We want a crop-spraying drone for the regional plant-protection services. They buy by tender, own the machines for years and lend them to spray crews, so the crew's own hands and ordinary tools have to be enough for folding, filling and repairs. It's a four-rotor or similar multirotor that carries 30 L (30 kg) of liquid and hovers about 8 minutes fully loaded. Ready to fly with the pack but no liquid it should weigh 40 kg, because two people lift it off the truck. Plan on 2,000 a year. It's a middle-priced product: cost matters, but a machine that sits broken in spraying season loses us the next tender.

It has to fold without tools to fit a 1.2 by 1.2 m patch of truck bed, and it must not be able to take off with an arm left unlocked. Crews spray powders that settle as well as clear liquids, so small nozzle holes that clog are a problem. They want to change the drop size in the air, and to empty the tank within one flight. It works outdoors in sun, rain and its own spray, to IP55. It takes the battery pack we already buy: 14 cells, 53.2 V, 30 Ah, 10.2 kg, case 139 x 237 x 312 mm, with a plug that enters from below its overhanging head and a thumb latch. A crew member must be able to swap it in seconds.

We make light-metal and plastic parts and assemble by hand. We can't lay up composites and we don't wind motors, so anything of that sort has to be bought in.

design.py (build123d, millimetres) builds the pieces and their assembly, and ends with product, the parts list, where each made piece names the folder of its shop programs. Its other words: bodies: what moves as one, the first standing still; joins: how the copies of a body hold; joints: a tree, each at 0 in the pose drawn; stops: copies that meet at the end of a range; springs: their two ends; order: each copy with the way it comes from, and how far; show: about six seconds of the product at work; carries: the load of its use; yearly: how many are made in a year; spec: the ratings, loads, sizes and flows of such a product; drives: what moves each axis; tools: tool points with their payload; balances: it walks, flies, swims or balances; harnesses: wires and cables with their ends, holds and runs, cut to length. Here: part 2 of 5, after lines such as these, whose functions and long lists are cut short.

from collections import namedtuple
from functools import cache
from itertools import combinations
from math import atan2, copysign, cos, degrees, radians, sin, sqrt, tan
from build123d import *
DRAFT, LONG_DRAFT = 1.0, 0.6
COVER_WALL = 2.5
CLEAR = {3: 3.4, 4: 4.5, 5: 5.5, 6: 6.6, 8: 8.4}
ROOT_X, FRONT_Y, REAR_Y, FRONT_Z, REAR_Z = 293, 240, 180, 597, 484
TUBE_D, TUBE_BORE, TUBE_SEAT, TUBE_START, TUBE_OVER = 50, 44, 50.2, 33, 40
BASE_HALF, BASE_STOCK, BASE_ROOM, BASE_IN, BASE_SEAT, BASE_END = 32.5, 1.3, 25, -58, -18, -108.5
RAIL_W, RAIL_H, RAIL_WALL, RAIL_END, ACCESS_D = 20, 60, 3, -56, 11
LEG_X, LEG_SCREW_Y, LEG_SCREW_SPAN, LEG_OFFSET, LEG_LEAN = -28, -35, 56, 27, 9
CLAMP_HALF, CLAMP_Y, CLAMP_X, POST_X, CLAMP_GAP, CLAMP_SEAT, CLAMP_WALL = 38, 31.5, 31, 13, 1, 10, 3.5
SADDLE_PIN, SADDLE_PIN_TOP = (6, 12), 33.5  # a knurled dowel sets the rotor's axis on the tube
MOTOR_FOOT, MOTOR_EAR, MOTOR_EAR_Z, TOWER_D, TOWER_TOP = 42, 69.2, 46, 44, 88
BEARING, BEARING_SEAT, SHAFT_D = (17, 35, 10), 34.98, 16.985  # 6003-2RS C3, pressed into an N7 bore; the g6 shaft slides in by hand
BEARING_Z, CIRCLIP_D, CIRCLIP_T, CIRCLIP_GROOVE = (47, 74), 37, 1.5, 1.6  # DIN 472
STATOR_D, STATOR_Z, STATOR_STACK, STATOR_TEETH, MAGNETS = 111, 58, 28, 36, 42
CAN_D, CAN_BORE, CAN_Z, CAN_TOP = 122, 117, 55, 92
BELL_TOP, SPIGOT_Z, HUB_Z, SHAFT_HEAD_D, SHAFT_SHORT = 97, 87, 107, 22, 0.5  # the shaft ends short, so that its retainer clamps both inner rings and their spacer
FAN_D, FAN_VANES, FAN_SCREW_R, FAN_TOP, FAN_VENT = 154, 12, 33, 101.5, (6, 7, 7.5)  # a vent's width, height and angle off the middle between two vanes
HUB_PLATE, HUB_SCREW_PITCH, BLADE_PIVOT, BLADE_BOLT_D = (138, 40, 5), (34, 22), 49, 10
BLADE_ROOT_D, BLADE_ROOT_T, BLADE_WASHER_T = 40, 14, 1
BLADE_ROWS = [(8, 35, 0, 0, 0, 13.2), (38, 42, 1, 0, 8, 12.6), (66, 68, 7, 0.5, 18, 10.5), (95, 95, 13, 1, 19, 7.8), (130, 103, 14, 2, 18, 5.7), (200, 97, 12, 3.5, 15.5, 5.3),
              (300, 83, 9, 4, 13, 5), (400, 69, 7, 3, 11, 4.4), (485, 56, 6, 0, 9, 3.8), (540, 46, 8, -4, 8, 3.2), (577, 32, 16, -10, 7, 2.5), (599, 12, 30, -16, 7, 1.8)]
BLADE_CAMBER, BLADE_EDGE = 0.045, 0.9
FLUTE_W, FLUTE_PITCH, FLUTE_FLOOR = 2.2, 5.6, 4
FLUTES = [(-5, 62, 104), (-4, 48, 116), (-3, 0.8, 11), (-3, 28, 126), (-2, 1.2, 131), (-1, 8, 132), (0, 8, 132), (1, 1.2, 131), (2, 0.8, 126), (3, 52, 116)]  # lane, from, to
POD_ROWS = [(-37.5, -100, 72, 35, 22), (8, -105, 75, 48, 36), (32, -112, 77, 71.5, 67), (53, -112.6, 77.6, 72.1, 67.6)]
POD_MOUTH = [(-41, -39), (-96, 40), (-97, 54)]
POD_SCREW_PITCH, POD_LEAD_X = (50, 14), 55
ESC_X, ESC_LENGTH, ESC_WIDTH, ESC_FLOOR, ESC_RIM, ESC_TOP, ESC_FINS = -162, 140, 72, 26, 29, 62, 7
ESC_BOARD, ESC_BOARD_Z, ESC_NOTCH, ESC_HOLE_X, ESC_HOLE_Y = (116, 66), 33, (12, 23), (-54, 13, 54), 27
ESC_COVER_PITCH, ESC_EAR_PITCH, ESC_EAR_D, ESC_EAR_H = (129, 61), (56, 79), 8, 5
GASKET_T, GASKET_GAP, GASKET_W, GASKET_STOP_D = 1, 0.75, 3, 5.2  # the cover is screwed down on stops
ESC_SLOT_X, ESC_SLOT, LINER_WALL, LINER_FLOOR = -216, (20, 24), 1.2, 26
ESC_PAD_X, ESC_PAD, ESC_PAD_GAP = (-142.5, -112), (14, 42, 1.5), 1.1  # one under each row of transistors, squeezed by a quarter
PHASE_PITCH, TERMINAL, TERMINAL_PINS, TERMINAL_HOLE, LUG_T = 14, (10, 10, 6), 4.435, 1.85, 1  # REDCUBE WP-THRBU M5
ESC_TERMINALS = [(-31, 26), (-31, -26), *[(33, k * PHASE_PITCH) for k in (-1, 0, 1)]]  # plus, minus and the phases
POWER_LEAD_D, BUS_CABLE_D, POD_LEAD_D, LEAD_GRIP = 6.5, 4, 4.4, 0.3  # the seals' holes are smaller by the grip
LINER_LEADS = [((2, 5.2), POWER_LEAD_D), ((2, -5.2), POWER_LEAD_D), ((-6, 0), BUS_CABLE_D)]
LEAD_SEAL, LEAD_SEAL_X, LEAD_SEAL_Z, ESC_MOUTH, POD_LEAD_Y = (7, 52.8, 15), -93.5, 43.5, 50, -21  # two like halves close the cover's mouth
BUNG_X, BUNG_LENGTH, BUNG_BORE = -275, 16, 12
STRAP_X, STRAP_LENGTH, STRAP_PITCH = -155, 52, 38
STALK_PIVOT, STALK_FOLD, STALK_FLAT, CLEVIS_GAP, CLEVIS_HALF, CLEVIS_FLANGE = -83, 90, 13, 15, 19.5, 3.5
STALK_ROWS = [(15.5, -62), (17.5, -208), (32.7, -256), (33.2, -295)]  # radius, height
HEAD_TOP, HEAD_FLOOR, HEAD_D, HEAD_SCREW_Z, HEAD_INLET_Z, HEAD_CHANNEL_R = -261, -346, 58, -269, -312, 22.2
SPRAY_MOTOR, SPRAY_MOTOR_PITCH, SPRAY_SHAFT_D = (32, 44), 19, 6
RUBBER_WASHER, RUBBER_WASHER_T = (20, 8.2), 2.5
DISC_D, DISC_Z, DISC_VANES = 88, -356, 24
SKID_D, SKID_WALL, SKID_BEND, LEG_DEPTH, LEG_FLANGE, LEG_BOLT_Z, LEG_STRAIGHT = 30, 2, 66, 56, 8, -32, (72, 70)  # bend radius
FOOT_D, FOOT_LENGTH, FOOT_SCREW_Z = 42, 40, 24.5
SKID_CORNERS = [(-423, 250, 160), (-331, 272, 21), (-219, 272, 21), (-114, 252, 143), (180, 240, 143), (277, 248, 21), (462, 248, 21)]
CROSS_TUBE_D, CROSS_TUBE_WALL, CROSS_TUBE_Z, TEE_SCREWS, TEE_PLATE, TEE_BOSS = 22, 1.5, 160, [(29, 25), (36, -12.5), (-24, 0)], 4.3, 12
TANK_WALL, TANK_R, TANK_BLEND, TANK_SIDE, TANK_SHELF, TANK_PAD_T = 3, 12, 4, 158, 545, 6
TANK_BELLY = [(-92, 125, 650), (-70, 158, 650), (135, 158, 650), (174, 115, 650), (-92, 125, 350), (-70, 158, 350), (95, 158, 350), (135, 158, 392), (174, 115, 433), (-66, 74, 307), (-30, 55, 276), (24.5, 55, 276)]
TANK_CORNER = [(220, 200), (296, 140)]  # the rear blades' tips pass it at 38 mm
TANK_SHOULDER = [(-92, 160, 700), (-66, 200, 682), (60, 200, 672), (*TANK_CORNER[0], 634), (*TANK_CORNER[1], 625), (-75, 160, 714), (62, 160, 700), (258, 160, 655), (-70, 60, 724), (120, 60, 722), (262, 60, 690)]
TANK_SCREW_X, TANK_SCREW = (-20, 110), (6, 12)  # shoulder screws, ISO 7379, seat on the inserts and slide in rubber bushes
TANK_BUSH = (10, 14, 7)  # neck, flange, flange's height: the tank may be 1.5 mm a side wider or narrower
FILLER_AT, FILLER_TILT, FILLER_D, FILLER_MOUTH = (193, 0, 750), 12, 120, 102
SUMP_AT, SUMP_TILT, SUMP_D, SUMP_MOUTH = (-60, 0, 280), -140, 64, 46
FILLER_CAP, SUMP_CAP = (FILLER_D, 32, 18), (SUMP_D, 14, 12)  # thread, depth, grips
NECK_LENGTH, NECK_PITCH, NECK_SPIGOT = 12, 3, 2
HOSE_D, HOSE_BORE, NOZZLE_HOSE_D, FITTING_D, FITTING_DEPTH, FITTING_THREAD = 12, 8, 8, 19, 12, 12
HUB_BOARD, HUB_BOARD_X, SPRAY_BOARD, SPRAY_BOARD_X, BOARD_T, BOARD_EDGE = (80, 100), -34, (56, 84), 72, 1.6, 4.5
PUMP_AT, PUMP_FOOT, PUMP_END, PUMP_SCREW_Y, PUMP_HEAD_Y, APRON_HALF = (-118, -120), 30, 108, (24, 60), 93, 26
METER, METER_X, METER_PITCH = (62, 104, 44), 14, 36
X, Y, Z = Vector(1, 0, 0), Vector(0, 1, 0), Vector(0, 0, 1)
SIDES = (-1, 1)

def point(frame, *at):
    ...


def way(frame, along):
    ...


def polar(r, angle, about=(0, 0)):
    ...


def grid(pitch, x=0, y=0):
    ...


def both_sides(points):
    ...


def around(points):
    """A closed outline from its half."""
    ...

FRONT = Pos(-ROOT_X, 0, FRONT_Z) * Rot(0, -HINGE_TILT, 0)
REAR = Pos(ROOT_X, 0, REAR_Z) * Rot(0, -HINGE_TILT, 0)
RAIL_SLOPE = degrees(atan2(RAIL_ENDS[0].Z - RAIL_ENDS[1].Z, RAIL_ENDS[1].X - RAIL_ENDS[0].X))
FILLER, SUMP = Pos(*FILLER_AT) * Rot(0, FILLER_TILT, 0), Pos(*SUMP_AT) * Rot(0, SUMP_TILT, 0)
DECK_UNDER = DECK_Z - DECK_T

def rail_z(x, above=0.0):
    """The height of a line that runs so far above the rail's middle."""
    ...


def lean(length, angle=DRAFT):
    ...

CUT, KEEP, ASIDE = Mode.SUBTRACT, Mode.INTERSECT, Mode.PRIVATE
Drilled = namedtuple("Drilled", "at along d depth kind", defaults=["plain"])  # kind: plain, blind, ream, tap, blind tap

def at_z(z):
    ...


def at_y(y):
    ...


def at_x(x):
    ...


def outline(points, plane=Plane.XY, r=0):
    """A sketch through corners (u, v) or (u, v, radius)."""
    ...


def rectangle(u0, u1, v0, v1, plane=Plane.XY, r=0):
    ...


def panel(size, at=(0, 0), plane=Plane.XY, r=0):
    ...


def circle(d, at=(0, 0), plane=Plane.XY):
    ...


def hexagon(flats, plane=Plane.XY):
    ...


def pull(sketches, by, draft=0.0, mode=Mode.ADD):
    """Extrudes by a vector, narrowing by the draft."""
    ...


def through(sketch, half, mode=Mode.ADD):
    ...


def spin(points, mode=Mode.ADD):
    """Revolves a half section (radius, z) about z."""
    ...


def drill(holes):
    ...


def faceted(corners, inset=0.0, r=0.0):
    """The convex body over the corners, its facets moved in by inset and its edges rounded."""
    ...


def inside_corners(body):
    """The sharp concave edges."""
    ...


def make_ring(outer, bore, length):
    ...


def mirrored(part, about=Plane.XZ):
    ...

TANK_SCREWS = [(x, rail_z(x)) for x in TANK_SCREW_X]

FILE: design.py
# ---------------------------------------------------------------- skids
LEG_FLANGES = [(FRONT * Pos(-LEG_X, s * (FRONT_Y + LEG_SCREW_Y - LEG_OFFSET), -BASE_HALF) * Rot(0, 0, 90 - 90 * s)) for s in SIDES]
LEG_FLANGES += [(REAR * Pos(LEG_X, s * (REAR_Y + LEG_SCREW_Y + LEG_OFFSET), -BASE_HALF) * Rot(0, 0, 90 + 90 * s)) for s in SIDES]
LEG_LEANS = (-LEG_LEAN, LEG_LEAN, 0, 0)
LEGS = [flange * Rot(0, a, 0) for flange, a in zip(LEG_FLANGES, LEG_LEANS)]
LEG_TOP, LEG_PAD, LEG_BORE = -7, 22, SKID_D + 0.2


def skid_line(side):
    front, rear = LEGS[SIDES.index(side)::2]
    return [point(front, 0, 0, LEG_TOP), point(front, 0, 0, LEG_TOP - LEG_STRAIGHT[0]), *[Vector(x, side * y, z) for x, y, z in SKID_CORNERS],
            point(rear, 0, 0, LEG_TOP - LEG_STRAIGHT[1]), point(rear, 0, 0, LEG_TOP)]


def skid_holes(side):
    return [Drilled(point(leg, 0, SKID_D / 2, LEG_BOLT_Z), way(leg, -Y), CLEAR[5], SKID_D) for leg in LEGS[SIDES.index(side)::2]]


def make_skid(side):
    line = skid_line(side)
    with BuildPart() as skid:
        with BuildLine() as path:
            last = line[0]
            for a, corner, b in zip(line, line[1:], line[2:]):
                back, on = (a - corner).normalized(), (b - corner).normalized()
                reach = SKID_BEND / tan(radians(back.get_angle(on)) / 2)
                Line(last, corner + back * reach)
                TangentArc(corner + back * reach, last := corner + on * reach, tangent=-back)
            Line(last, line[-1])
        with BuildSketch(Plane(line[0], z_dir=line[1] - line[0])):
            Circle(SKID_D / 2)
            Circle(SKID_D / 2 - SKID_WALL, mode=CUT)
        sweep(path=path.line)
        drill(skid_holes(side))
    return skid.part


def leg_socket_holes(angle):
    flange = Rot(0, -angle, 0)
    return [*[Drilled(point(flange, s * LEG_SCREW_SPAN / 2, LEG_OFFSET, 0), way(flange, -Z), CLEAR[6], LEG_FLANGE) for s in SIDES],
            Drilled((0, LEG_PAD, LEG_BOLT_Z), -Y, CLEAR[5], 2 * LEG_PAD)]


@cache
def leg_socket_casting(angle):
    flange, mouth = Plane(Rot(0, -angle, 0)), LEG_TOP - LEG_DEPTH
    with BuildPart() as socket:
        pull(circle(SKID_D + 9, plane=at_z(4)), Z * (mouth - 4), DRAFT)
        pull(panel((13, 2 * LEG_PAD + 0.6), plane=at_z(4), r=2), Z * (LEG_BOLT_Z - 14), 0.55)  # seats of the cross bolt
        for s in SIDES:  # gussets
            loft([rectangle(s * 9.5, s * 15.5, 8, 38, at_z(4)), rectangle(s * 9.8, s * 15.2, 8, 37, at_z(-12)), rectangle(s * 10.3, s * 14.7, 8, 11, at_z(-38))], ruled=True)
        split(bisect_by=flange.offset(-1), keep=Keep.BOTTOM)
        pull(outline([(-24, -25, 18), (24, -25, 18), (24.5, 12, 3), (40, 17, 7), (40, 40, 8), (-40, 40, 8), (-40, 17, 7), (-24.5, 12, 3)], flange), flange.z_dir * -LEG_FLANGE, abs(angle) + 3)
        pull(flange.from_local_coords(outline([(-16, 0), (16, 0), (14, -1), (-14, -1)], at_y(40))), -Y)  # gate pad
        pull(circle(LEG_BORE - 0.4, plane=at_z(mouth)), Z * LEG_DEPTH, 0.75, CUT)
        spin([(0, LEG_TOP + 3), (14, LEG_TOP + 3, 1), (14.6, 5), (0, 5)], CUT)
    return socket.part


def make_leg_socket(angle):
    mouth = LEG_TOP - LEG_DEPTH
    with BuildPart() as socket:
        add(leg_socket_casting(angle))
        spin([(0, LEG_TOP), (LEG_BORE / 2, LEG_TOP), (LEG_BORE / 2, mouth + 0.6), (LEG_BORE / 2 + 0.6, mouth), (0, mouth)], CUT)
        drill(leg_socket_holes(angle))
    return socket.part


FOOT_HOLES = [Drilled((0, 6, FOOT_SCREW_Z), -Y, CLEAR[4], 12)]


def make_foot():
    r, half = FOOT_D / 2, FOOT_LENGTH / 2
    with BuildPart() as foot:
        grooves = [p for x in (7, -7) for p in ((x + 2.5, r), (x + 1, r - 1.5), (x - 1, r - 1.5), (x - 2.5, r))]
        revolve(outline([(-half, 0), (half, 0), (half, r, 2), *grooves, (-half, r, 2)]), Axis.X)
        through(rectangle(-14, 14, 10, FOOT_SCREW_Z + 7, Plane.XZ, 6), 6)
        through(circle(SKID_D, plane=Plane.YZ), half, CUT)
        through(rectangle(-1, 1, 0, 40, Plane.YZ), half, CUT)
        drill(FOOT_HOLES)
    return foot.part


def tee_frame(side):
    heel, top = skid_line(side)[-3:-1]
    along = (top - heel).normalized()
    at = heel + along * (CROSS_TUBE_Z - heel.Z) / along.Z
    return Location(Plane(at, Y * -side + along * along.Y * side, along))


TEES = [tee_frame(s) for s in SIDES]
CROSS_TUBE_HALF = round(TEES[1].position.Y - 19)


def make_cross_tube():
    return make_ring(CROSS_TUBE_D, CROSS_TUBE_D - 2 * CROSS_TUBE_WALL, 2 * CROSS_TUBE_HALF)


def make_tee_clamp(side):
    """Half of the clamp: the leg along z, the cross tube toward x."""
    across = way(TEES[1].inverse(), -Y)
    branch = Plane((0, 0, 0), Y, across)
    with BuildPart() as tee:
        Cylinder(SKID_D / 2 + 3.2, 80)
        pull(circle(CROSS_TUBE_D + 6.4, plane=branch), across * 70)
        through(outline([(0, 36), (34, 32, 6), (54, 54 * across.Z), (43, -19, 6), (0, -36), (-16, -12), (-30, -7, 4), (-30, 7, 4), (-16, 12)], Plane.XZ), TEE_PLATE)
        pull(rectangle(-40, 60, -34, 34, at_y(0.3 * side)), Y * 25 * side, 2, KEEP)
        Cylinder(SKID_D / 2, 80, mode=CUT)
        pull(circle(CROSS_TUBE_D, plane=branch), across * 70, mode=CUT)
        if side < 0:
            pull([circle(9.5, p, at_y(-1)) for p in TEE_SCREWS], Y * (1 - TEE_BOSS), DRAFT)
        pull([circle(4.6 if side > 0 else 3.4, p, at_y(0.3 * side)) for p in TEE_SCREWS], Y * TEE_BOSS * side, LONG_DRAFT, CUT)
    return tee.part


# ---------------------------------------------------------------- motor and rotor
CLAMP_SCREWS, MOTOR_SCREWS, POD_SCREWS = grid((2 * CLAMP_X, 2 * CLAMP_Y)), grid((2 * POST_X, 2 * CLAMP_Y)), grid(POD_SCREW_PITCH)
POD_FLOOR = POD_ROWS[0][0]
MOTOR_SCREW_Z = MOTOR_FOOT - 5
SADDLE_HOLES = [*[Drilled((x, y, CLAMP_GAP), Z, 5, 11, "tap") for x, y in CLAMP_SCREWS], *[Drilled((x, y, MOTOR_FOOT), -Z, CLEAR[5], 6) for x, y in MOTOR_SCREWS],
                Drilled(Z * SADDLE_PIN_TOP, -Z, SADDLE_PIN[0], SADDLE_PIN_TOP - TUBE_D / 2 + 0.5, "ream")]
CAP_HOLES = [*[Drilled((x, y, -CLAMP_GAP), -Z, CLEAR[5], CLAMP_SEAT) for x, y in CLAMP_SCREWS], *[Drilled((x, y, POD_FLOOR + COVER_WALL), Z, 4, 13, "tap") for x, y in POD_SCREWS]]


def half_clamp(half, side, screws, boss):
    """A half shell round the arm tube, with its flanges and screw bosses."""
    with BuildPart() as clamp:
        through(circle(TUBE_D + 2 * CLAMP_WALL, plane=Plane.YZ), half)
        Box(2 * half, 100, 2 * (CLAMP_GAP + CLAMP_WALL))
        pull(panel((2 * half, 2 * CLAMP_Y + 13), plane=at_z(side * CLAMP_GAP), r=6), Z * 40 * side, 1.5, KEEP)
        pull([circle(boss, p, at_z(side * CLAMP_GAP)) for p in screws], Z * side * (CLAMP_SEAT - CLAMP_GAP), 2)
    return clamp.part


@cache
def motor_saddle_casting():
    with BuildPart() as saddle:
        add(half_clamp(CLAMP_HALF, 1, CLAMP_SCREWS, 11))
        pull([circle(15, p, at_z(CLAMP_GAP)) for p in MOTOR_SCREWS], Z * (MOTOR_FOOT - CLAMP_GAP), DRAFT)
        pull([panel((2 * POST_X, 3.6), (0, s * CLAMP_Y), at_z(CLAMP_GAP)) for s in SIDES], Z * (MOTOR_FOOT - 4), DRAFT)
        pull([panel((3.6, 2 * CLAMP_Y), (s * POST_X, 0), at_z(CLAMP_GAP)) for s in SIDES], Z * 29, DRAFT)
        pull(circle(12, plane=at_z(TUBE_D / 2)), Z * (SADDLE_PIN_TOP - TUBE_D / 2), 3)
        through(circle(TUBE_D, plane=Plane.YZ), CLAMP_HALF, CUT)
        pull([circle(10.2, p, at_z(CLAMP_GAP)) for p in MOTOR_SCREWS], Z * (MOTOR_SCREW_Z - CLAMP_GAP), DRAFT, CUT)
    return saddle.part


def make_motor_saddle():
    with BuildPart() as saddle:
        add(motor_saddle_casting())
        drill(SADDLE_HOLES)
    return saddle.part


@cache
def saddle_cap_casting():
    with BuildPart() as cap:
        add(half_clamp(CLAMP_HALF, -1, CLAMP_SCREWS, 11))
        pull([panel((9.5, POD_SCREW_PITCH[1] + 9.5), (s * POD_SCREW_PITCH[0] / 2, 0), at_z(-20), 4.5) for s in SIDES], Z * (POD_FLOOR + COVER_WALL + 20), 2)
        through(circle(TUBE_D, plane=Plane.YZ), CLAMP_HALF, CUT)
    return cap.part


def make_saddle_cap():
    with BuildPart() as cap:
        add(saddle_cap_casting())
        drill(CAP_HOLES)
    return cap.part


MOTOR_BASE_HOLES = [*[Drilled((x, y, MOTOR_FOOT), Z, 5, 10, "tap") for x, y in MOTOR_SCREWS], *[Drilled((0, s * MOTOR_EAR, MOTOR_EAR_Z), Y * -s, 3, 8, "blind tap") for s in SIDES]]
CIRCLIP_Z = BEARING_Z[1] + BEARING[2]


@cache
def motor_base_casting():
    with BuildPart() as base:
        spin([(15.2, MOTOR_FOOT), (43, MOTOR_FOOT), (42.8, MOTOR_FOOT + 4, 1), (23.9, MOTOR_FOOT + 4, 2), (23.6, STATOR_Z + 0.4), (TOWER_D / 2 + 0.9, STATOR_Z + 0.4), (TOWER_D / 2 + 0.3, TOWER_TOP),
              (BEARING[1] / 2 - 0.3, TOWER_TOP), (BEARING[1] / 2 - 1.2, BEARING_Z[0] + 0.4), (15, BEARING_Z[0] + 0.4)])
        pull([circle(11, p, at_z(MOTOR_FOOT)) for p in MOTOR_SCREWS], Z * 9.5, 2)
        pull([rectangle(-3.6, 3.6, s * 22, s * (MOTOR_EAR + 0.05), at_z(MOTOR_FOOT)) for s in SIDES], Z * 8, DRAFT)
        pull([circle(11, polar(33, a), at_z(MOTOR_FOOT + 4)) for a in (-30, 0, 30, 150, 180, 210)], Z * -4, 3, CUT)  # cooling air
    return base.part


def make_motor_base():
    r = BEARING_SEAT / 2
    with BuildPart() as base:
        add(motor_base_casting())
        spin([(0, BEARING_Z[0]), (r, BEARING_Z[0]), (r, CIRCLIP_Z), (CIRCLIP_D / 2, CIRCLIP_Z), (CIRCLIP_D / 2, CIRCLIP_Z + CIRCLIP_GROOVE), (r, CIRCLIP_Z + CIRCLIP_GROOVE), (r, TOWER_TOP - 0.6), (r + 0.6, TOWER_TOP), (0, TOWER_TOP)], CUT)
        spin([(TOWER_D / 2, STATOR_Z), (30, STATOR_Z), (30, TOWER_TOP), (TOWER_D / 2, TOWER_TOP)], CUT)
        drill(MOTOR_BASE_HOLES)
    return base.part


def make_stator():
    r = STATOR_D / 2
    with BuildPart() as stator:
        with BuildSketch(at_z(STATOR_Z)):
            Circle(42)
            Circle(TOWER_D / 2 + 0.02, mode=CUT)
            with PolarLocations(31.5, 9):
                Circle(6, mode=CUT)
            with PolarLocations(r - 1.6, STATOR_TEETH):
                Rectangle(3, 7.8)
        extrude(amount=STATOR_STACK)
        with BuildSketch(at_z(STATOR_Z - 4)):  # coils
            with PolarLocations(47, STATOR_TEETH):
                Rectangle(12, 6.4)
        extrude(amount=STATOR_STACK + 8)
        pull(rectangle(-54, -45, -PHASE_PITCH - 5, PHASE_PITCH + 5, at_z(MOTOR_FOOT)), Z * (STATOR_Z - MOTOR_FOOT - 3.5))  # the potted root of its three leads
    return stator.part


def make_magnet_ring():
    with BuildPart() as ring:
        spin([(CAN_BORE / 2 + 0.02, CAN_Z), (CAN_D / 2, CAN_Z), (CAN_D / 2, CAN_TOP), (CAN_BORE / 2 + 0.02, CAN_TOP)])
        with BuildSketch(at_z(STATOR_Z)):
            with PolarLocations(STATOR_D / 2 + 2, MAGNETS):
                Rectangle(3, 7)
        extrude(amount=STATOR_STACK)
    return ring.part


HUB_SCREWS, FAN_SCREWS = grid(HUB_SCREW_PITCH), [(0, s * FAN_SCREW_R) for s in SIDES]
BELL_HOLES = [*[Drilled((x, y, HUB_Z), -Z, 5, 13, "tap") for x, y in HUB_SCREWS], *[Drilled((x, y, BELL_TOP), -Z, 3, 6, "tap") for x, y in FAN_SCREWS]]
BELL_UNDER = BELL_TOP - 3


@cache
def motor_bell_casting():
    with BuildPart() as bell:
        spin([(8.1, CIRCLIP_Z - 0.4), (11, CIRCLIP_Z - 0.4), (11.6, HUB_Z - 4, 1.5), (23.6, HUB_Z - 4, 1), (24, BELL_UNDER, 1), (55.6, BELL_UNDER, 1), (56, SPIGOT_Z), (CAN_BORE / 2 + 0.3, SPIGOT_Z), (CAN_BORE / 2 + 0.5, CAN_TOP - 0.4),
              (CAN_D / 2, CAN_TOP - 0.4), (CAN_D / 2 - 0.2, BELL_TOP, 1), (27.3, BELL_TOP, 0.8), (27, HUB_Z, 1), (7.5, HUB_Z)])
        pull([circle(10, p, at_z(HUB_Z - 3)) for p in HUB_SCREWS], Z * -9, 2)
        pull([circle(8, p, at_z(BELL_UNDER)) for p in FAN_SCREWS], Z * -2, 3)
        for a in range(0, 360, 60):  # cooling windows between six spokes
            pull(outline([polar(36, a - 17), polar(53, a - 21), polar(53, a), polar(53, a + 21), polar(36, a + 17)], at_z(BELL_UNDER), 3), Z * 3, 3, CUT)
    return bell.part


def make_motor_bell():
    with BuildPart() as bell:
        add(motor_bell_casting())
        spin([(0, CIRCLIP_Z - 1), (70, CIRCLIP_Z - 1), (70, CAN_TOP), (CAN_BORE / 2, CAN_TOP), (CAN_BORE / 2, CIRCLIP_Z), (BEARING[0] / 2, CIRCLIP_Z), (BEARING[0] / 2, HUB_Z), (0, HUB_Z)], CUT)
        drill(BELL_HOLES)
    return bell.part


SHAFT_END, SHAFT_TOP = BEARING_Z[0] + SHAFT_SHORT, HUB_Z + 4
SHAFT_PROFILE = [(BEARING[0] / 2 - 0.6, SHAFT_END), (SHAFT_D / 2, SHAFT_END + 1), (SHAFT_D / 2, CIRCLIP_Z), (BEARING[0] / 2 + 0.02, CIRCLIP_Z + 1), (BEARING[0] / 2 + 0.02, HUB_Z), (SHAFT_HEAD_D / 2, HUB_Z), (SHAFT_HEAD_D / 2, SHAFT_TOP)]
SHAFT_HOLE = Drilled((0, 0, SHAFT_END), Z, 6, 13, "blind tap")


def make_motor_shaft():
    with BuildPart() as shaft:
        spin([(0, SHAFT_END), *SHAFT_PROFILE, (0, SHAFT_TOP)])
        drill([SHAFT_HOLE])
    return shaft.part


SPACER = (BEARING[1] - 0.2, 31, BEARING_Z[1] - BEARING_Z[0] - BEARING[2])
INNER_SPACER = (22, BEARING[0] + 0.2, SPACER[2])  # paired with the outer one to 0.02


def make_bearing_spacer():
    return make_ring(*SPACER)


def make_circlip():
    with BuildPart() as clip:
        with BuildSketch():
            Circle(CIRCLIP_D / 2)
            with Locations((0.7, 0)):
                Circle(15.4, mode=CUT)
            with Locations((17, 0)):
                Rectangle(8, 9, mode=CUT)
        extrude(amount=CIRCLIP_T)
    return clip.part


FAN_SKIN = [(FAN_D / 2, 86), (FAN_D / 2 - 0.5, 96.5, 4), (58, FAN_TOP, 20), (28, FAN_TOP)]


def make_fan_cover():
    with BuildPart() as fan:
        for a in range(15, 360, 360 // FAN_VANES):
            pull(rectangle(38, FAN_D / 2 - 1.5, -0.8, 0.8, Plane(Rot(0, 0, a)).offset(FAN_TOP)), Z * -12, LONG_DRAFT)
        spin([(0, 80), (CAN_D / 2 + 2, 80), (CAN_D / 2 + 1, BELL_TOP), (0, BELL_TOP)], CUT)
        spin([(28, 86), (FAN_D / 2 - 1, 86), (FAN_D / 2 - 1.5, 95), (58, FAN_TOP - 1), (28, FAN_TOP - 1)], KEEP)
        spin([*FAN_SKIN, (28.1, FAN_TOP - 2), (57.8, FAN_TOP - 2, 18), (FAN_D / 2 - 2.4, 94.9, 2), (FAN_D / 2 - 2, 86)])
        pull([panel((8, FAN_VENT[0]), (FAN_D / 2, 0), Plane(Rot(0, 0, a + s * FAN_VENT[2])).offset(FAN_SKIN[0][1])) for a in range(0, 360, 360 // FAN_VANES) for s in SIDES], Z * FAN_VENT[1], 3, CUT)  # vents in the rim
        pull([circle(8, p, at_z(FAN_TOP - 1)) for p in FAN_SCREWS], Z * (BELL_TOP - FAN_TOP + 1), DRAFT)
        pull([circle(CLEAR[3] + 0.1, p, at_z(BELL_TOP)) for p in FAN_SCREWS], Z * 5, DRAFT, CUT)
        pull([circle(18, (s * BLADE_PIVOT, 0), at_z(BELL_TOP)) for s in SIDES], Z * 5, DRAFT, CUT)
    return fan.part


LOWER_PLATE_HOLES, UPPER_PLATE_HOLES = [(SHAFT_HEAD_D + 0.3, [(0, 0)]), (CLEAR[5], HUB_SCREWS)], [(9.5, HUB_SCREWS)]
PLATE_HOLES = [Drilled((s * BLADE_PIVOT, 0, HUB_PLATE[2]), -Z, BLADE_BOLT_D, HUB_PLATE[2], "ream") for s in SIDES]


def hub_plate_blank(holes):
    with BuildPart() as plate:
        with BuildSketch():
            SlotOverall(*HUB_PLATE[:2])
            for d, places in holes:
                with Locations(*places):
                    Circle(d / 2, mode=CUT)
        extrude(amount=HUB_PLATE[2])
    return plate.part


def make_hub_plate(holes):
    with BuildPart() as plate:
        add(hub_plate_blank(holes))
        drill(PLATE_HOLES)
    return plate.part


def blade_line(row, face):
    """From leading to trailing edge, along the upper (1) or lower (-1) face or the camber line (0)."""
    x, chord, sweep_back, droop, pitch, thickness = row
    points = []
    for k in range(11):
        u = k * (k + 2) / 120
        swell = 2.6 * (sqrt(u + 0.004) - sqrt(0.004)) * (1 - u) / 0.9
        across = chord * (0.5 - u)
        points.append(Vector(x, across * cos(radians(pitch)) - sweep_back, droop + across * sin(radians(pitch)) + min(pitch / 7, 1) * BLADE_CAMBER * chord * (4 * u * (1 - u) - 0.7)
                             + face * (BLADE_EDGE + (thickness - BLADE_EDGE) * swell) / 2))
    return points


BLADE_HOLES = [Drilled((0, 0, BLADE_ROOT_T / 2), -Z, BLADE_BOLT_D + 0.2, BLADE_ROOT_T)]


def blade_section(upper, lower):
    faces = [Edge.make_spline(line, parameters=list(range(11))) for line in (upper, lower[::-1])]
    return Face(Wire([faces[0], Edge.make_line(upper[-1], lower[-1]), faces[1], Edge.make_line(lower[0], upper[0])]))


@cache
def blade_flutes(grow=0):
    floors = [[Vector(x, p.Y, FLUTE_FLOOR - grow - BLADE_ROOT_T / 2) for p in blade_line(BLADE_ROWS[0], -1)] for x in (0, BLADE_ROOT_D / 2 - 4)]
    floors += [[p + Z * (FLUTE_FLOOR - grow) for p in blade_line(row, -1)] for row in BLADE_ROWS[1:6]]
    with BuildPart() as flutes:
        pull([panel((b - a + 2 * grow, FLUTE_W + 2 * grow), ((a + b) / 2, (lane + 0.5) * FLUTE_PITCH), at_z(20), 1) for lane, a, b in FLUTES], Z * -28, LONG_DRAFT)
        loft([blade_section([p + Z * 12 for p in floor], floor) for floor in floors], mode=KEEP)
    return flutes.part


@cache
def blade_moulding():
    """Turns counter-clockwise, seen from above."""
    half = BLADE_ROOT_T / 2
    with BuildPart() as blade:
        loft([blade_section(blade_line(row, 1), blade_line(row, -1)) for row in BLADE_ROWS])
        revolve(outline([(-4.85, -half), (0.15 - BLADE_ROOT_D / 2, -half, 0.8), (-BLADE_ROOT_D / 2, 0), (0.15 - BLADE_ROOT_D / 2, half, 0.8), (-4.85, half), (-4.7, 0)], Plane.XZ), Axis.Z)
        pull(rectangle(-2, 2, 0, 3, at_x(-BLADE_ROOT_D / 2)), X)  # gate pad
        for s in SIDES:  # cored from both faces
            pull([outline([polar(7.8, a - 19), polar(17.4, a - 25), polar(17.6, a), polar(17.4, a + 25), polar(7.8, a + 19)], at_z(s * half), 1) for a in (120, 180, 240)], Z * -s * 5, 2, CUT)
        add(blade_flutes(), mode=CUT)
    return blade.part


@cache
def make_ccw_blade():
    with BuildPart() as blade:
        add(blade_moulding())
        drill(BLADE_HOLES)
    return blade.part


def make_cw_blade():
    return mirrored(make_ccw_blade())


POD_HOLES = [Drilled((0, s * POD_ROWS[-1][3], MOTOR_EAR_Z), Y * -s, CLEAR[3], 4) for s in SIDES]


def pod_sections(wall):
    lifts = (wall, wall / 2, wall / 2, wall)
    return [rectangle(x0 + wall, x1 - wall, wall - half, half - wall, at_z(z + lift), r - wall) for (z, x0, x1, half, r), lift in zip(POD_ROWS, lifts)]


@cache
def pod_skin():
    with BuildPart() as skin:
        loft(pod_sections(0), ruled=True)
        through(outline([*POD_MOUTH, (-140, 54), (-140, -39)], Plane.XZ), 80, CUT)
    return skin.part


@cache
def pod_cover_moulding():
    with BuildPart() as cover:
        add(pod_skin())
        loft(pod_sections(COVER_WALL), ruled=True, mode=CUT)
        vents = [panel((30, 4), (0, y), at_z(POD_FLOOR), 1.9) for y in (-24, -16, 16, 24)]
        pull([circle(CLEAR[4], p, at_z(POD_FLOOR)) for p in POD_SCREWS] + [circle(13, (POD_LEAD_X, 0), at_z(POD_FLOOR))] + vents, Z * 3, mode=CUT)
    return cover.part


def make_pod_cover():
    with BuildPart() as cover:
        add(pod_cover_moulding())
        drill(POD_HOLES)
    return cover.part


def make_lamp():
    with BuildPart() as lamp:
        pull(rectangle(-32, POD_LEAD_X + 9, -17, 17, r=8), Z * -CLEVIS_FLANGE)
        pull(panel((34, 26), plane=at_z(-CLEVIS_FLANGE), r=8), Z * -3, 30)
        drill([Drilled((x, y, 0), -Z, CLEAR[4], CLEVIS_FLANGE) for x, y in POD_SCREWS])
    return lamp.part


# ---------------------------------------------------------------- motor controller
STRAP_SCREWS = grid((STRAP_PITCH, 2 * CLAMP_Y), STRAP_X)
ESC_BOARD_HOLES = both_sides([(x, ESC_HOLE_Y) for x in ESC_HOLE_X])
ESC_BOARD_SCREWS, ESC_COVER_SCREWS, ESC_EARS = [(ESC_X + x, y) for x, y in ESC_BOARD_HOLES], grid(ESC_COVER_PITCH, ESC_X), grid(ESC_EAR_PITCH, ESC_X)
TERMINAL_LEGS = [(i * TERMINAL_PINS, j * TERMINAL_PINS) for i in (-1, 0, 1) for j in (-1, 0, 1)]
TERMINALS, TERMINAL_TOP = [(ESC_X + x, y) for x, y in ESC_TERMINALS], ESC_BOARD_Z + BOARD_T + TERMINAL[2]
TRAY_HOLES = [*[Drilled((x, y, CLAMP_GAP), Z, 4, 11, "blind tap") for x, y in STRAP_SCREWS], *[Drilled((x, y, ESC_BOARD_Z), -Z, 3, 8, "tap") for x, y in ESC_BOARD_SCREWS],
              *[Drilled((x, y, ESC_RIM + GASKET_GAP), -Z, CLEAR[3], 4) for x, y in ESC_COVER_SCREWS], *[Drilled((x, y, ESC_RIM + GASKET_GAP), -Z, 3, ESC_EAR_H + GASKET_GAP, "tap") for x, y in ESC_EARS]]
ESC_COVER_HOLES = [Drilled((x, y, ESC_RIM), Z, 3, 7, "blind tap") for x, y in ESC_COVER_SCREWS] + [Drilled((x, y, ESC_RIM), Z, CLEAR[3], ESC_EAR_H) for x, y in ESC_EARS]
STRAP_HOLES = [Drilled((x - STRAP_X, y, -CLAMP_GAP), -Z, CLEAR[4], CLAMP_SEAT) for x, y in STRAP_SCREWS]


def controller_ears():
    return [panel((ESC_EAR_D, ESC_EAR_D + 0.8), (x, y - copysign(0.4, y)), at_z(ESC_RIM), 1) for x, y in ESC_EARS]


@cache
def controller_tray_casting():
    under, drop = at_z(ESC_FLOOR), Z * (CLAMP_GAP - ESC_FLOOR)
    with BuildPart() as tray:
        pull(panel((ESC_LENGTH, ESC_WIDTH), (ESC_X, 0), at_z(ESC_RIM), 6), Z * (ESC_FLOOR - ESC_RIM), 2)
        pull(controller_ears(), Z * -ESC_EAR_H, 2)
        pull([circle(GASKET_STOP_D, p, at_z(ESC_RIM)) for p in ESC_COVER_SCREWS + ESC_EARS], Z * GASKET_GAP, 5)
        pull([circle(8.6, p, under) for p in STRAP_SCREWS], drop, LONG_DRAFT)
        pull([panel((4.5, 2 * CLAMP_Y), (STRAP_X + s * STRAP_PITCH / 2, 0), under) for s in SIDES], drop, DRAFT)
        for s in SIDES:  # skirts
            loft([panel((116, 3), (ESC_X, s * 33), under), panel((92, 2.2), (ESC_X, s * 33), at_z(12))], ruled=True)
        pull(panel((ESC_SLOT[0] + 6, ESC_SLOT[1] + 6), (ESC_SLOT_X, 0), under, 11), Z * -8, 2)
        through(circle(TUBE_D, plane=at_x(ESC_X)), ESC_LENGTH, CUT)
        pull([circle(7, p, at_z(ESC_RIM)) for p in ESC_BOARD_SCREWS], Z * (ESC_BOARD_Z - ESC_RIM), 3)
        pull([panel(ESC_PAD, (x, 0), at_z(ESC_RIM), 1) for x in ESC_PAD_X], Z * (ESC_BOARD_Z - ESC_PAD_GAP - ESC_RIM), 3)  # these take the bridge's heat
        pull(panel(ESC_SLOT, (ESC_SLOT_X, 0), at_z(ESC_RIM), 8), Z * -12, 2, CUT)
    return tray.part


def make_controller_tray():
    with BuildPart() as tray:
        add(controller_tray_casting())
        drill(TRAY_HOLES)
    return tray.part


@cache
def controller_cover_skin():
    with BuildPart() as skin:
        pull(panel((ESC_LENGTH, ESC_WIDTH), (ESC_X, 0), at_z(ESC_RIM), 6), Z * (ESC_TOP - ESC_RIM), 2)
        fillet(skin.edges().group_by(Axis.Z)[-1], 4)
    return skin.part


@cache
def controller_cover_casting():
    with BuildPart() as cover:
        add(controller_cover_skin())
        with BuildPart(mode=CUT) as room:
            pull(panel((ESC_LENGTH - 4, ESC_WIDTH - 4), (ESC_X, 0), at_z(ESC_RIM), 4), Z * (ESC_TOP - ESC_RIM - 2), 2)
            fillet(room.edges().group_by(Axis.Z)[-1], 2)
            pull([panel((13, 13), (x + 2.5 * (1 if x > ESC_X else -1), y * 1.08), at_z(ESC_TOP), 4) for x, y in ESC_COVER_SCREWS], Z * (ESC_RIM - ESC_TOP), DRAFT, CUT)
        pull([rectangle(ESC_X + a, ESC_X + b, y - 1.2, y + 1.2, at_z(ESC_TOP)) for a, b in ((-44, 8), (20, 62)) for y in range(-4 * (ESC_FINS - 1), 4 * ESC_FINS, 8)], Z * 6, 3)
        pull(controller_ears(), Z * ESC_EAR_H, 2)
        half, top = ESC_MOUTH / 2, 2 * (LEAD_SEAL_Z - GASKET_GAP) - ESC_RIM
        through(outline([(-half, ESC_RIM - 1), (half, ESC_RIM - 1), (half - 0.5, top, 1), (0.5 - half, top, 1)], at_x(LEAD_SEAL_X)), 3.5, CUT)  # the mouth for the lead seal
    return cover.part


def make_controller_cover():
    with BuildPart() as cover:
        add(controller_cover_casting())
        drill(ESC_COVER_HOLES)
    return cover.part


def make_controller_strap():
    with BuildPart() as strap:
        add(half_clamp(STRAP_LENGTH / 2, -1, [h.at for h in STRAP_HOLES], 10))
        through(circle(TUBE_D, plane=Plane.YZ), STRAP_LENGTH, CUT)
        pull([circle(h.d + 0.2, h.at, at_z(-CLAMP_SEAT)) for h in STRAP_HOLES], Z * CLAMP_SEAT, LONG_DRAFT, CUT)
    return strap.part

def make_slot_liner():
    """Shuts the slot in the tray and the carbon tube, and seals round each lead."""
    def ring(grow, z):
        return panel((ESC_SLOT[0] + 2 * grow, ESC_SLOT[1] + 2 * grow), plane=at_z(z), r=8 + grow)

    with BuildPart() as liner:
        pull(ring(1.5, ESC_RIM), Z * LINER_WALL, 2)
        pull(ring(0, ESC_RIM), Z * -12, 2)
        pull(ring(-LINER_WALL, ESC_RIM + LINER_WALL), Z * (LINER_FLOOR - ESC_RIM - LINER_WALL), 2, CUT)
        pull([circle(d - LEAD_GRIP, p, at_z(LINER_FLOOR)) for p, d in LINER_LEADS], Z * -10, DRAFT, CUT)
        through(circle(TUBE_BORE - 1, plane=Plane.YZ), ESC_SLOT[0], CUT)
    return liner.part


SEALED_LEADS = [(k * PHASE_PITCH, POWER_LEAD_D) for k in (-1, 0, 1)] + [(POD_LEAD_Y, POD_LEAD_D)]


def make_lead_seal():
    """The lower half; the leads lie in its top face, and the cover's wall slides down the grooves in its ends."""
    with BuildPart() as seal:
        pull(panel(LEAD_SEAL), Z * -LEAD_SEAL[2], LONG_DRAFT)
        pull([rectangle(-1.6, 1.6, s * (ESC_MOUTH / 2 + 0.3), s * LEAD_SEAL[1]) for s in SIDES], Z * -LEAD_SEAL[2], -LONG_DRAFT, CUT)
        for y, d in SEALED_LEADS:
            through(circle(d - LEAD_GRIP, (y, 0), Plane.YZ), LEAD_SEAL[0], CUT)
    return seal.part


GASKET_OUTSIDE = around([(-ESC_LENGTH / 2, 32.5), (3.5 - ESC_LENGTH / 2, ESC_WIDTH / 2), (ESC_LENGTH / 2 - 3.5, ESC_WIDTH / 2), (ESC_LENGTH / 2, 32.5)])
GASKET_CORNER = [(ESC_LENGTH / 2 - GASKET_W, 25.5), (59.5, 25.5), (59.5, ESC_WIDTH / 2 - GASKET_W)]
GASKET_INSIDE = around([*[(-x, y) for x, y in GASKET_CORNER], *GASKET_CORNER[::-1]])


def make_controller_gasket():
    with BuildPart() as gasket:
        pull(outline(GASKET_OUTSIDE), Z * GASKET_T)
        pull([outline(GASKET_INSIDE), *[circle(GASKET_STOP_D, p) for p in grid(ESC_COVER_PITCH)]], Z * GASKET_T, mode=CUT)
    return gasket.part


def make_cable_bung():
    """Grips the harness in the arm tube; water runs out past its flutes."""
    r, half = TUBE_BORE / 2 + 0.3, BUNG_LENGTH / 2
    with BuildPart() as bung:
        spin([(BUNG_BORE / 2, 0), (BUNG_BORE / 2 + 0.2, half), (9, half), (9.3, 2), (r - 3.8, 2), (r - 3.5, half), (r - 0.4, half), (r, 0)])
        pull([circle(3, polar(r, a)) for a in range(0, 360, 90)], Z * half, -2, CUT)
        mirror(about=Plane.XY)
    return bung.part


def board_screws(size):
    return grid((size[0] - 2 * BOARD_EDGE, size[1] - 2 * BOARD_EDGE))


def make_board(size, screws):
    with BuildPart() as board:
        with BuildSketch():
            RectangleRounded(*size, 3)
            with Locations(*screws):
                Circle(1.6, mode=CUT)
        extrude(amount=BOARD_T)
    return board.part


def make_controller_board():
    with BuildPart() as board:
        add(make_board(ESC_BOARD, ESC_BOARD_HOLES))
        pull(panel((2 * ESC_NOTCH[0], ESC_NOTCH[1]), (-ESC_BOARD[0] / 2, 0), r=3), Z * BOARD_T, mode=CUT)  # the leads come up here
        pull([circle(TERMINAL_HOLE, (x + i, y + j)) for x, y in ESC_TERMINALS for i, j in TERMINAL_LEGS], Z * BOARD_T, mode=CUT)
    return board.part


def make_board_terminal():
    with BuildPart() as terminal:
        pull(panel(TERMINAL), Z * TERMINAL[2])
        pull([panel((1.1, 1.1), p) for p in TERMINAL_LEGS], Z * -2.5)
        drill([Drilled(Z * TERMINAL[2], -Z, 5, TERMINAL[2] - 0.6)])
    return terminal.part


def make_thermal_pad():
    with BuildPart() as pad:
        pull(panel(ESC_PAD), Z * ESC_PAD[2])
    return pad.part


# ---------------------------------------------------------------- spray stalk
CLEVIS_HOLES = [Drilled((0, CLEVIS_HALF + 0.5, STALK_PIVOT), -Y, 8.2, 2 * CLEVIS_HALF + 1)]
HEAD_SCREWS = [Vector(*polar(1, a)) for a in (45, 135, 225, 315)]
HEAD_SCREW_R = 32.9
STALK_LEAD_Z = STALK_PIVOT - 16
STALK_HOLES = [Drilled((0, STALK_FLAT + 0.5, STALK_PIVOT), -Y, 8.2, 2 * STALK_FLAT + 1), Drilled((16.3, 0, STALK_LEAD_Z), -X, 11, 6),
               *[Drilled(out * HEAD_SCREW_R + Z * HEAD_SCREW_Z, -out, CLEAR[3], 3) for out in HEAD_SCREWS]]
HEAD_INLET_X = 31
HEAD_INLET = Drilled((HEAD_INLET_X, 0, HEAD_INLET_Z), -X, FITTING_THREAD, 7, "tap")
HEAD_HOLES = [Drilled(out * 30.2 + Z * HEAD_SCREW_Z, -out, 3, 6.5, "tap") for out in HEAD_SCREWS]


@cache
def stalk_clevis_moulding():
    top, drop = at_z(POD_FLOOR), POD_FLOOR - STALK_PIVOT
    half, gap = CLEVIS_HALF + lean(drop, 0.5), CLEVIS_GAP + lean(30, 0.5)
    with BuildPart() as clevis:
        pull(panel((60, 2 * half), plane=top), Z * -(drop + 30), 0.5)
        through(outline([(-24.5, POD_FLOOR), (24.5, POD_FLOOR), (23.5, STALK_PIVOT - 25, 20), (-23.5, STALK_PIVOT - 25, 20)], Plane.XZ), 30, KEEP)
        pull(panel((70, 2 * gap), plane=at_z(STALK_PIVOT - 30)), Z * (drop + 30), 0.5, CUT)
        pull(outline(around([(-15.35, 17), (-18.7, 17), (-18.9, 14), (-20.5, 10)]), top), Z * (16 - drop), 0.5)  # stops the stalk at both ends
        loft([rectangle(-31, -19, -2.3, 2.3, top), rectangle(-30.8, -19, -2.1, 2.1, at_z(POD_FLOOR - 16)), rectangle(-27, -19, -1.9, 1.9, at_z(STALK_PIVOT + 16.5))], ruled=True)
        pull(panel((64, 40.6), plane=top, r=5), Z * -CLEVIS_FLANGE, DRAFT)
        with BuildPart():  # skirt
            pull(panel((64, 40.6), plane=top, r=5), Z * -17, DRAFT)
            pull(panel((59.6, 36.2), plane=at_z(POD_FLOOR - 17), r=3), Z * 17, DRAFT, CUT)
        pull([circle(CLEAR[4] + 0.1, p, at_z(POD_FLOOR - CLEVIS_FLANGE)) for p in POD_SCREWS], Z * CLEVIS_FLANGE, DRAFT, CUT)
    return clevis.part


def make_stalk_clevis():
    with BuildPart() as clevis:
        add(stalk_clevis_moulding())
        drill(CLEVIS_HOLES)
    return clevis.part


@cache
def stalk_body(wall):
    top, mouth = STALK_ROWS[0], STALK_ROWS[-1]
    with BuildPart() as body:
        spin([(0, top[1] - wall), (top[0] - wall, top[1] - wall, 3 - wall), *[(r - wall, z, 30) for r, z in STALK_ROWS[1:3]], (mouth[0] - wall, mouth[1]), (0, mouth[1])])
        for s in SIDES:  # flats for the friction washers
            flat = STALK_FLAT - wall
            through(outline([(s * (flat - lean(25, 0.5)), STALK_PIVOT + 25), (s * (flat + lean(30, 0.5)), STALK_PIVOT - 30), (s * (flat + 7), STALK_PIVOT - 50), (s * 30, STALK_PIVOT + 25)], Plane.YZ), 20, CUT)
    return body.part


@cache
def stalk_moulding():
    with BuildPart() as stalk:
        add(stalk_body(0))
        add(stalk_body(COVER_WALL), mode=CUT)
    return stalk.part


def make_stalk():
    with BuildPart() as stalk:
        add(stalk_moulding())
        drill(STALK_HOLES)
    return stalk.part


def make_stalk_friction_washer():
    return make_ring(*RUBBER_WASHER, RUBBER_WASHER_T)


HEAD_SKIN = [(HEAD_D / 2, HEAD_FLOOR, 3), (30.4, STALK_ROWS[-1][1]), (29.95, HEAD_TOP)]


def head_channel():
    return pull(panel((7.4, 13), (HEAD_CHANNEL_R, 0), at_z(HEAD_FLOOR), 3), Z * (HEAD_INLET_Z + 7 - HEAD_FLOOR), LONG_DRAFT, ASIDE)


@cache
def spray_housing_casting():
    """The motor stands on its floor, and sheds 15 W through it into the rotor's wash at about 25 K."""
    step, floor = STALK_ROWS[-1][1], HEAD_FLOOR + 3
    with BuildPart() as housing:
        spin([(0, HEAD_FLOOR), *HEAD_SKIN, (0, HEAD_TOP)])
        pull(rectangle(22, HEAD_INLET_X + 0.1, -10, 10, at_z(step), 1), Z * (HEAD_INLET_Z - 11 - step), LONG_DRAFT)  # seat of the elbow
        pull(rectangle(-HEAD_SKIN[1][0], -28, -6.5, 6.5, at_z(step)), Z * -2.2, LONG_DRAFT)  # gate pad
        with BuildPart(mode=CUT):
            spin([(0, floor), (27.1, floor, 1), (28, HEAD_TOP), (0, HEAD_TOP)])
            pull(rectangle(HEAD_CHANNEL_R - 5.7, 35, -9, 9, at_z(floor), 4), Z * (HEAD_INLET_Z + 9.5 - floor), LONG_DRAFT, CUT)
            pull([rectangle(23.9, 32, -3.6, 3.6, Plane(Z * floor, out, Z), 2) for out in HEAD_SCREWS], Z * (HEAD_TOP - floor), LONG_DRAFT, CUT)  # ribs for the screws
        add(head_channel(), mode=CUT)
        drill([HEAD_INLET._replace(d=FITTING_THREAD - 1.6)])
        pull([circle(SPRAY_SHAFT_D + 2, plane=at_z(floor)), *[circle(CLEAR[3], (0, s * SPRAY_MOTOR_PITCH / 2), at_z(floor)) for s in SIDES]], Z * -3, -2, CUT)
        pull(circle(3, (-HEAD_CHANNEL_R, 0), at_z(floor)), Z * -3, -2, CUT)  # drain
    return housing.part


def make_spray_housing():
    with BuildPart() as housing:
        add(spray_housing_casting())
        drill([*HEAD_HOLES, HEAD_INLET])
    return housing.part


def make_spray_motor():
    d, length = SPRAY_MOTOR
    with BuildPart() as motor:
        spin([(SPRAY_SHAFT_D / 2 + 0.02, 0), (d / 2, 0), (d / 2, length, 2), (0, length), (0, length - 4), (SPRAY_SHAFT_D / 2 + 0.02, length - 4), (SPRAY_SHAFT_D / 2 + 0.02, length - 8), (9, length - 8), (9, 9), (SPRAY_SHAFT_D / 2 + 0.02, 9)])
        drill([Drilled((0, s * SPRAY_MOTOR_PITCH / 2, 0), Z, 3, 7) for s in SIDES])
    return motor.part


DISC_HUB = 6.5


def flatted(d, flat, plane):
    return (circle(d, plane=plane) & rectangle(-d, flat, -d, d, plane)).face()


def make_spray_rotor():
    end, r = DISC_Z + 0.1 - HEAD_FLOOR - 3, SPRAY_SHAFT_D / 2
    with BuildPart() as rotor:
        spin([(0, end + DISC_HUB - 0.1), (r, end + DISC_HUB - 0.1), (r, 9.1), (8.5, 9.1), (8.5, SPRAY_MOTOR[1] - 8.1), (r, SPRAY_MOTOR[1] - 8.1), (r, SPRAY_MOTOR[1] - 4.5), (0, SPRAY_MOTOR[1] - 4.5)])
        pull(flatted(SPRAY_SHAFT_D, r - 0.7, at_z(end)), Z * DISC_HUB)
        drill([Drilled((0, 0, end), Z, 3, 10)])
    return rotor.part


def make_spray_disc():
    r = DISC_D / 2
    with BuildPart() as disc:
        spin([(0, 0), (r, 0), (r - 0.1, 1), (30, 2), (5.6, 2, 1), (5.4, DISC_HUB), (0, DISC_HUB)])
        pull([rectangle(27, r - 1, -0.6, 0.6, Plane(Rot(0, 0, a)).offset(0.8)) for a in range(0, 360, 360 // DISC_VANES)], Z * 3, 2)
        pull(flatted(SPRAY_SHAFT_D + 0.05, SPRAY_SHAFT_D / 2 - 0.68, Plane.XY), Z * DISC_HUB, mode=CUT)
    return disc.part


# ---------------------------------------------------------------- tank and plumbing
TANK_UNDER = RAIL_H / 2 + TANK_PAD_T
TANK_KNEE = (rail_z(0, TANK_UNDER) - TANK_SHELF) / tan(radians(RAIL_SLOPE))
LEVEL_SENSOR = Pos(62, 0, 314.3) * Rot(0, 133.6, 0)
TANK_NUT = (9, 16, 1)  # sealed M5 rivet nut: hole, head, head's height; it passes the rail at 3 mm
TANK_HOLES = [*[Drilled((x, s * TANK_SIDE, z), Y * -s, TANK_NUT[0], TANK_WALL + 1) for x, z in TANK_SCREWS for s in SIDES], Drilled(LEVEL_SENSOR.position, way(LEVEL_SENSOR, -Z), 16, TANK_WALL + 1)]
# Recesses in the sides: the face that they lie in, depth, outline (x, z)
TANK_RECESSES = [(200, 8, [(30, 630), (210, 604), (210, 563), (120, 563), (30, 588)]), (TANK_SIDE, 20, [(-12, 492), (100, 470), (112, 405), (80, 372), (-12, 372)]),
                 (TANK_SIDE, 6, [(-58, 515), (-26, 505), (-26, 385), (-58, 450)])]


def recess(side, face, depth, corners):
    rim = outline(corners, at_y(side * face))
    rings = [rim.outer_wire().offset_2d(by, Kind.INTERSECTION).translate(Y * side * lift) for by, lift in ((-0.7 * depth, -depth), (21, 30))]
    return [tuple(v) for ring in rings for v in ring.vertices()]


@cache
def tank_body(wall):
    shelf = [(-92, 160, rail_z(-92, TANK_UNDER)), (-66, 200, rail_z(-66, TANK_UNDER)), (TANK_KNEE, 200, TANK_SHELF), *[(*p, TANK_SHELF) for p in TANK_CORNER]]
    with BuildPart() as body:
        add(faceted(both_sides(TANK_BELLY), wall, TANK_R).translate(X * 1))
        add([faceted(recess(s, *r), -wall, 4) for r in TANK_RECESSES[1:] for s in SIDES], mode=CUT)
        with BuildPart():
            add(faceted(both_sides(shelf + TANK_SHOULDER), wall, TANK_R + 6))
            add([faceted(recess(s, *TANK_RECESSES[0]), -wall, 4) for s in SIDES], mode=CUT)
        for place, d, length in ((FILLER, FILLER_D, 80), (SUMP, SUMP_D, 45)):
            revolve(outline([(0, -length), (d / 2 - wall, -length), (d / 2 - wall, -NECK_LENGTH - wall, 0.6 * wall), (0, -NECK_LENGTH - wall)], Plane(place * Rot(90, 0, 0))), Axis(place.position, way(place, Z)))
        fillet(inside_corners(body.part), TANK_BLEND + wall)
    return body.part


def make_tank():
    with BuildPart() as tank:
        add(tank_body(0))
        add(tank_body(TANK_WALL), mode=CUT)
        drill([Drilled(point(place, 0, 0, -NECK_LENGTH), way(place, -Z), d + 2 * NECK_SPIGOT, TANK_WALL + 1) for place, d in ((FILLER, FILLER_MOUTH), (SUMP, SUMP_MOUTH))] + TANK_HOLES)
    return tank.part


def make_tank_bush():
    neck, flange, height = TANK_BUSH
    with BuildPart() as bush:
        spin([(TANK_SCREW[0] / 2, -RAIL_WALL), (neck / 2, -RAIL_WALL, 0.5), (neck / 2, 0), (flange / 2, 0), (flange / 2, height, 1.5), (TANK_SCREW[0] / 2, height)])
    return bush.part


def neck_profile(d, mouth):
    r, end = mouth / 2 + NECK_SPIGOT - 0.05, -NECK_LENGTH - TANK_WALL
    return [(r - 0.6, end), (r, end + 0.6), (r, -NECK_LENGTH), (d / 2, -NECK_LENGTH), (d / 2, 0)]


def make_neck(d, mouth, lip=0):
    """A threaded ring, spin-welded to the tank; a lip holds the O-ring and stops the cap."""
    with BuildPart() as neck:
        spin([(mouth / 2, 0), (mouth / 2, -NECK_LENGTH - TANK_WALL), *neck_profile(d, mouth)])
        if lip:
            add(make_ring(lip, mouth, SEAL_GAP))
    return neck.part


FILLER_SEAL, SUMP_SEAL, SEAL_GAP, CAP_WALL = (108, 3), (52, 3), 2.4, 3.5
CAP_TOP = SEAL_GAP + CAP_WALL


def screw_cap(d, depth, grips):
    with BuildPart() as cap:
        spin([(0, SEAL_GAP), (d / 2 - 1.7, SEAL_GAP), (d / 2 - 1.55, 1 - NECK_LENGTH), (d / 2 + 0.3, 1 - NECK_LENGTH), (d / 2 + 0.6, -depth), (d / 2 + CAP_WALL + 0.8, -depth), (d / 2 + CAP_WALL, CAP_TOP, 4), (0, CAP_TOP)])
        pull([rectangle(d / 2 + 2, d / 2 + CAP_WALL + 3.5, -1.8, 1.8, Plane(Rot(0, 0, a)).offset(-depth), 1) for a in range(0, 360, 360 // grips)], Z * depth, DRAFT)
    return cap.part


def make_cap(moulding, d, holes=()):
    with BuildPart() as cap:
        add(moulding)
        drill([Drilled(Z * -NECK_LENGTH, Z, d, NECK_LENGTH + SEAL_GAP - 1), *holes])
    return cap.part


def filler_cap_moulding():
    with BuildPart() as cap:
        add(screw_cap(*FILLER_CAP))
        pull(circle(12, plane=at_z(SEAL_GAP)), Z * CAP_WALL, mode=CUT)
    return cap.part


SUMP_BOSS = CAP_TOP + 5
SUMP_CAP_HOLES = [Drilled(Z * SUMP_BOSS, -Z, FITTING_THREAD, SUMP_BOSS - SEAL_GAP, "tap")]


def sump_cap_moulding():
    with BuildPart() as cap:
        add(screw_cap(*SUMP_CAP))
        pull(circle(19, plane=at_z(CAP_TOP)), Z * (SUMP_BOSS - CAP_TOP), DRAFT)
        pull(circle(FITTING_THREAD - 1.6, plane=at_z(SEAL_GAP)), Z * SUMP_BOSS, 0.55, CUT)
    return cap.part


def make_vent():
    with BuildPart() as vent:
        spin([(1.5, -7), (5, -7), (6.6, -CAP_WALL), (6, -CAP_WALL), (6, 0), (16, 0), (15, 7, 2), (1.5, 8)])
    return vent.part


def make_strainer():
    r = SUMP_MOUTH / 2 - 0.15
    with BuildPart() as strainer:
        spin([(0, -45), (r - 4, -45), (r, -4), (r, 0), (r + 2.5, 0), (r + 2.5, SEAL_GAP), (r - 2, SEAL_GAP), (r - 5, -44), (0, -44)])
        for a in range(0, 180, 30):  # its mesh
            through(rectangle(-2, 2, -40, -6, Plane(Rot(0, 0, a) * Rot(90, 0, 0))), r + 1, CUT)
    return strainer.part


def make_level_sensor():
    with BuildPart() as sensor:
        spin([(0, -45), (6, -45, 2), (6, -9), (8.5, -TANK_WALL - 0.2), (8, -TANK_WALL - 0.2), (8, 0), (13, 0), (13, 15, 2), (0, 15)])
    return sensor.part


FITTING_RISE, FITTING_REACH, VALVE_HALF = 14, 26, 28
SPRAY_VALVE_LENGTH, SPRAY_VALVE_SEAT, COIL_D, COIL_TOP = 30, 6, 22, 36


def hose_socket(at, out, hose=HOSE_D):
    """The bore of a push-in fitting for 12 or 8 mm hose."""
    return Drilled(at, -out, hose, FITTING_DEPTH)


def make_fitting(*outlets, hose=HOSE_D):
    """An elbow or a tee on a threaded stem."""
    with BuildPart() as fitting:
        spin([(0, -6), (FITTING_THREAD / 2, -6), (FITTING_THREAD / 2, 0), (7.5, 0), (7.5, 4), (10.5, 4), (10.5, FITTING_RISE + 11, 3), (0, FITTING_RISE + 11)])
        pull(hexagon(17), Z * 3.5)
        for out in outlets:
            pull(circle(FITTING_D - HOSE_D + hose, plane=Plane(Z * FITTING_RISE, Z, out)), out * FITTING_REACH)
        for out in outlets:
            drill([hose_socket(Z * FITTING_RISE + out * FITTING_REACH, out, hose), Drilled(Z * FITTING_RISE, out, min(hose - 2, HOSE_BORE - 0.5), FITTING_REACH)])
        drill([Drilled((0, 0, -6), Z, HOSE_BORE, FITTING_RISE + 11)])
    return fitting.part


def make_valve():
    with BuildPart() as valve:
        through(circle(FITTING_D, plane=Plane.YZ), VALVE_HALF)
        spin([(0, -13), (12, -13, 3), (12, 14, 2), (4, 14), (4, 18), (0, 18)])
        pull(panel((34, 7), plane=at_z(18), r=3), Z * 8)
        drill([*[hose_socket(X * s * VALVE_HALF, X * s) for s in SIDES], Drilled(X * -VALVE_HALF, X, HOSE_BORE, 2 * VALVE_HALF)])
    return valve.part


def make_spray_valve():
    """Along z, its coil toward x."""
    middle = SPRAY_VALVE_LENGTH / 2
    with BuildPart() as valve:
        spin([(0, -6), (FITTING_THREAD / 2, -6), (FITTING_THREAD / 2, 0), (FITTING_D / 2, 0), (FITTING_D / 2, SPRAY_VALVE_LENGTH, 2), (0, SPRAY_VALVE_LENGTH)])
        through(panel((COIL_D, COIL_D), (0, middle), Plane.YZ, 3), 11)
        pull(circle(COIL_D - 1, (0, middle), at_x(11)), X * (COIL_TOP - 11))
        drill([Drilled(Z * -6, Z, HOSE_BORE, middle), Drilled(Z * SPRAY_VALVE_LENGTH, -Z, HOSE_BORE, middle - 3), Drilled(Z * 0, Z, SPRAY_VALVE_SEAT, SPRAY_VALVE_LENGTH)])
    return valve.part


PUMP_OUTLET = 35


def make_pump():
    """Along y from the aircraft's middle; foot and outlet face +x."""
    with BuildPart() as pump:
        revolve(outline([(0, 10), (23, 10, 4), (23, 78), (31, 78, 2), (31, PUMP_END - 4, 5), (14, PUMP_END - 4), (14, PUMP_END), (0, PUMP_END)]), Axis.Y)
        pull(rectangle(14, 70, -13, 13, at_x(PUMP_FOOT), 3), X * -14)
        pull(circle(20, (PUMP_HEAD_Y, 0), at_x(PUMP_OUTLET)), X * -10)
        pull([circle(9, polar(30, a), at_y(80)) for a in (45, 135, 225, 315)], Y * 22)
        revolve(outline([(0, 30), (4.02, 30), (4.02, 40), (13, 40), (13, 70), (4.02, 70), (4.02, 86), (24, 86), (24, 99), (0, 99)]), Axis.Y, mode=CUT)
        drill([Drilled((0, PUMP_END, 0), -Y, FITTING_THREAD, 10), Drilled((PUMP_OUTLET, PUMP_HEAD_Y, 0), -X, FITTING_THREAD, 8), Drilled((PUMP_OUTLET, PUMP_HEAD_Y, 0), -X, HOSE_BORE, 14),
               *[Drilled((PUMP_FOOT, y, 0), -X, 4, 10) for y in PUMP_SCREW_Y]])
    return pump.part


def make_pump_impeller():
    with BuildPart() as impeller:
        revolve(outline([(0, 30.5), (4, 30.5), (4, 40.1), (12.5, 40.1), (12.5, 69.9), (4, 69.9), (4, 87), (22, 87), (22, 89), (0, 89)]), Axis.Y)
        pull([rectangle(6, 21.5, -0.8, 0.8, Plane(Rot(0, a, 0) * Location(at_y(89)))) for a in range(0, 360, 60)], Y * 8)
    return impeller.part


METER_TOP = DECK_UNDER - 32
METER_INLETS = [(Vector(METER_X + 12, s * METER[1] / 2, METER_TOP - 28), Y * s) for s in SIDES]
METER_OUTLETS = [(Vector(METER_X - METER[0] / 2, s * 40, METER_TOP - 12), -X) for s in SIDES]
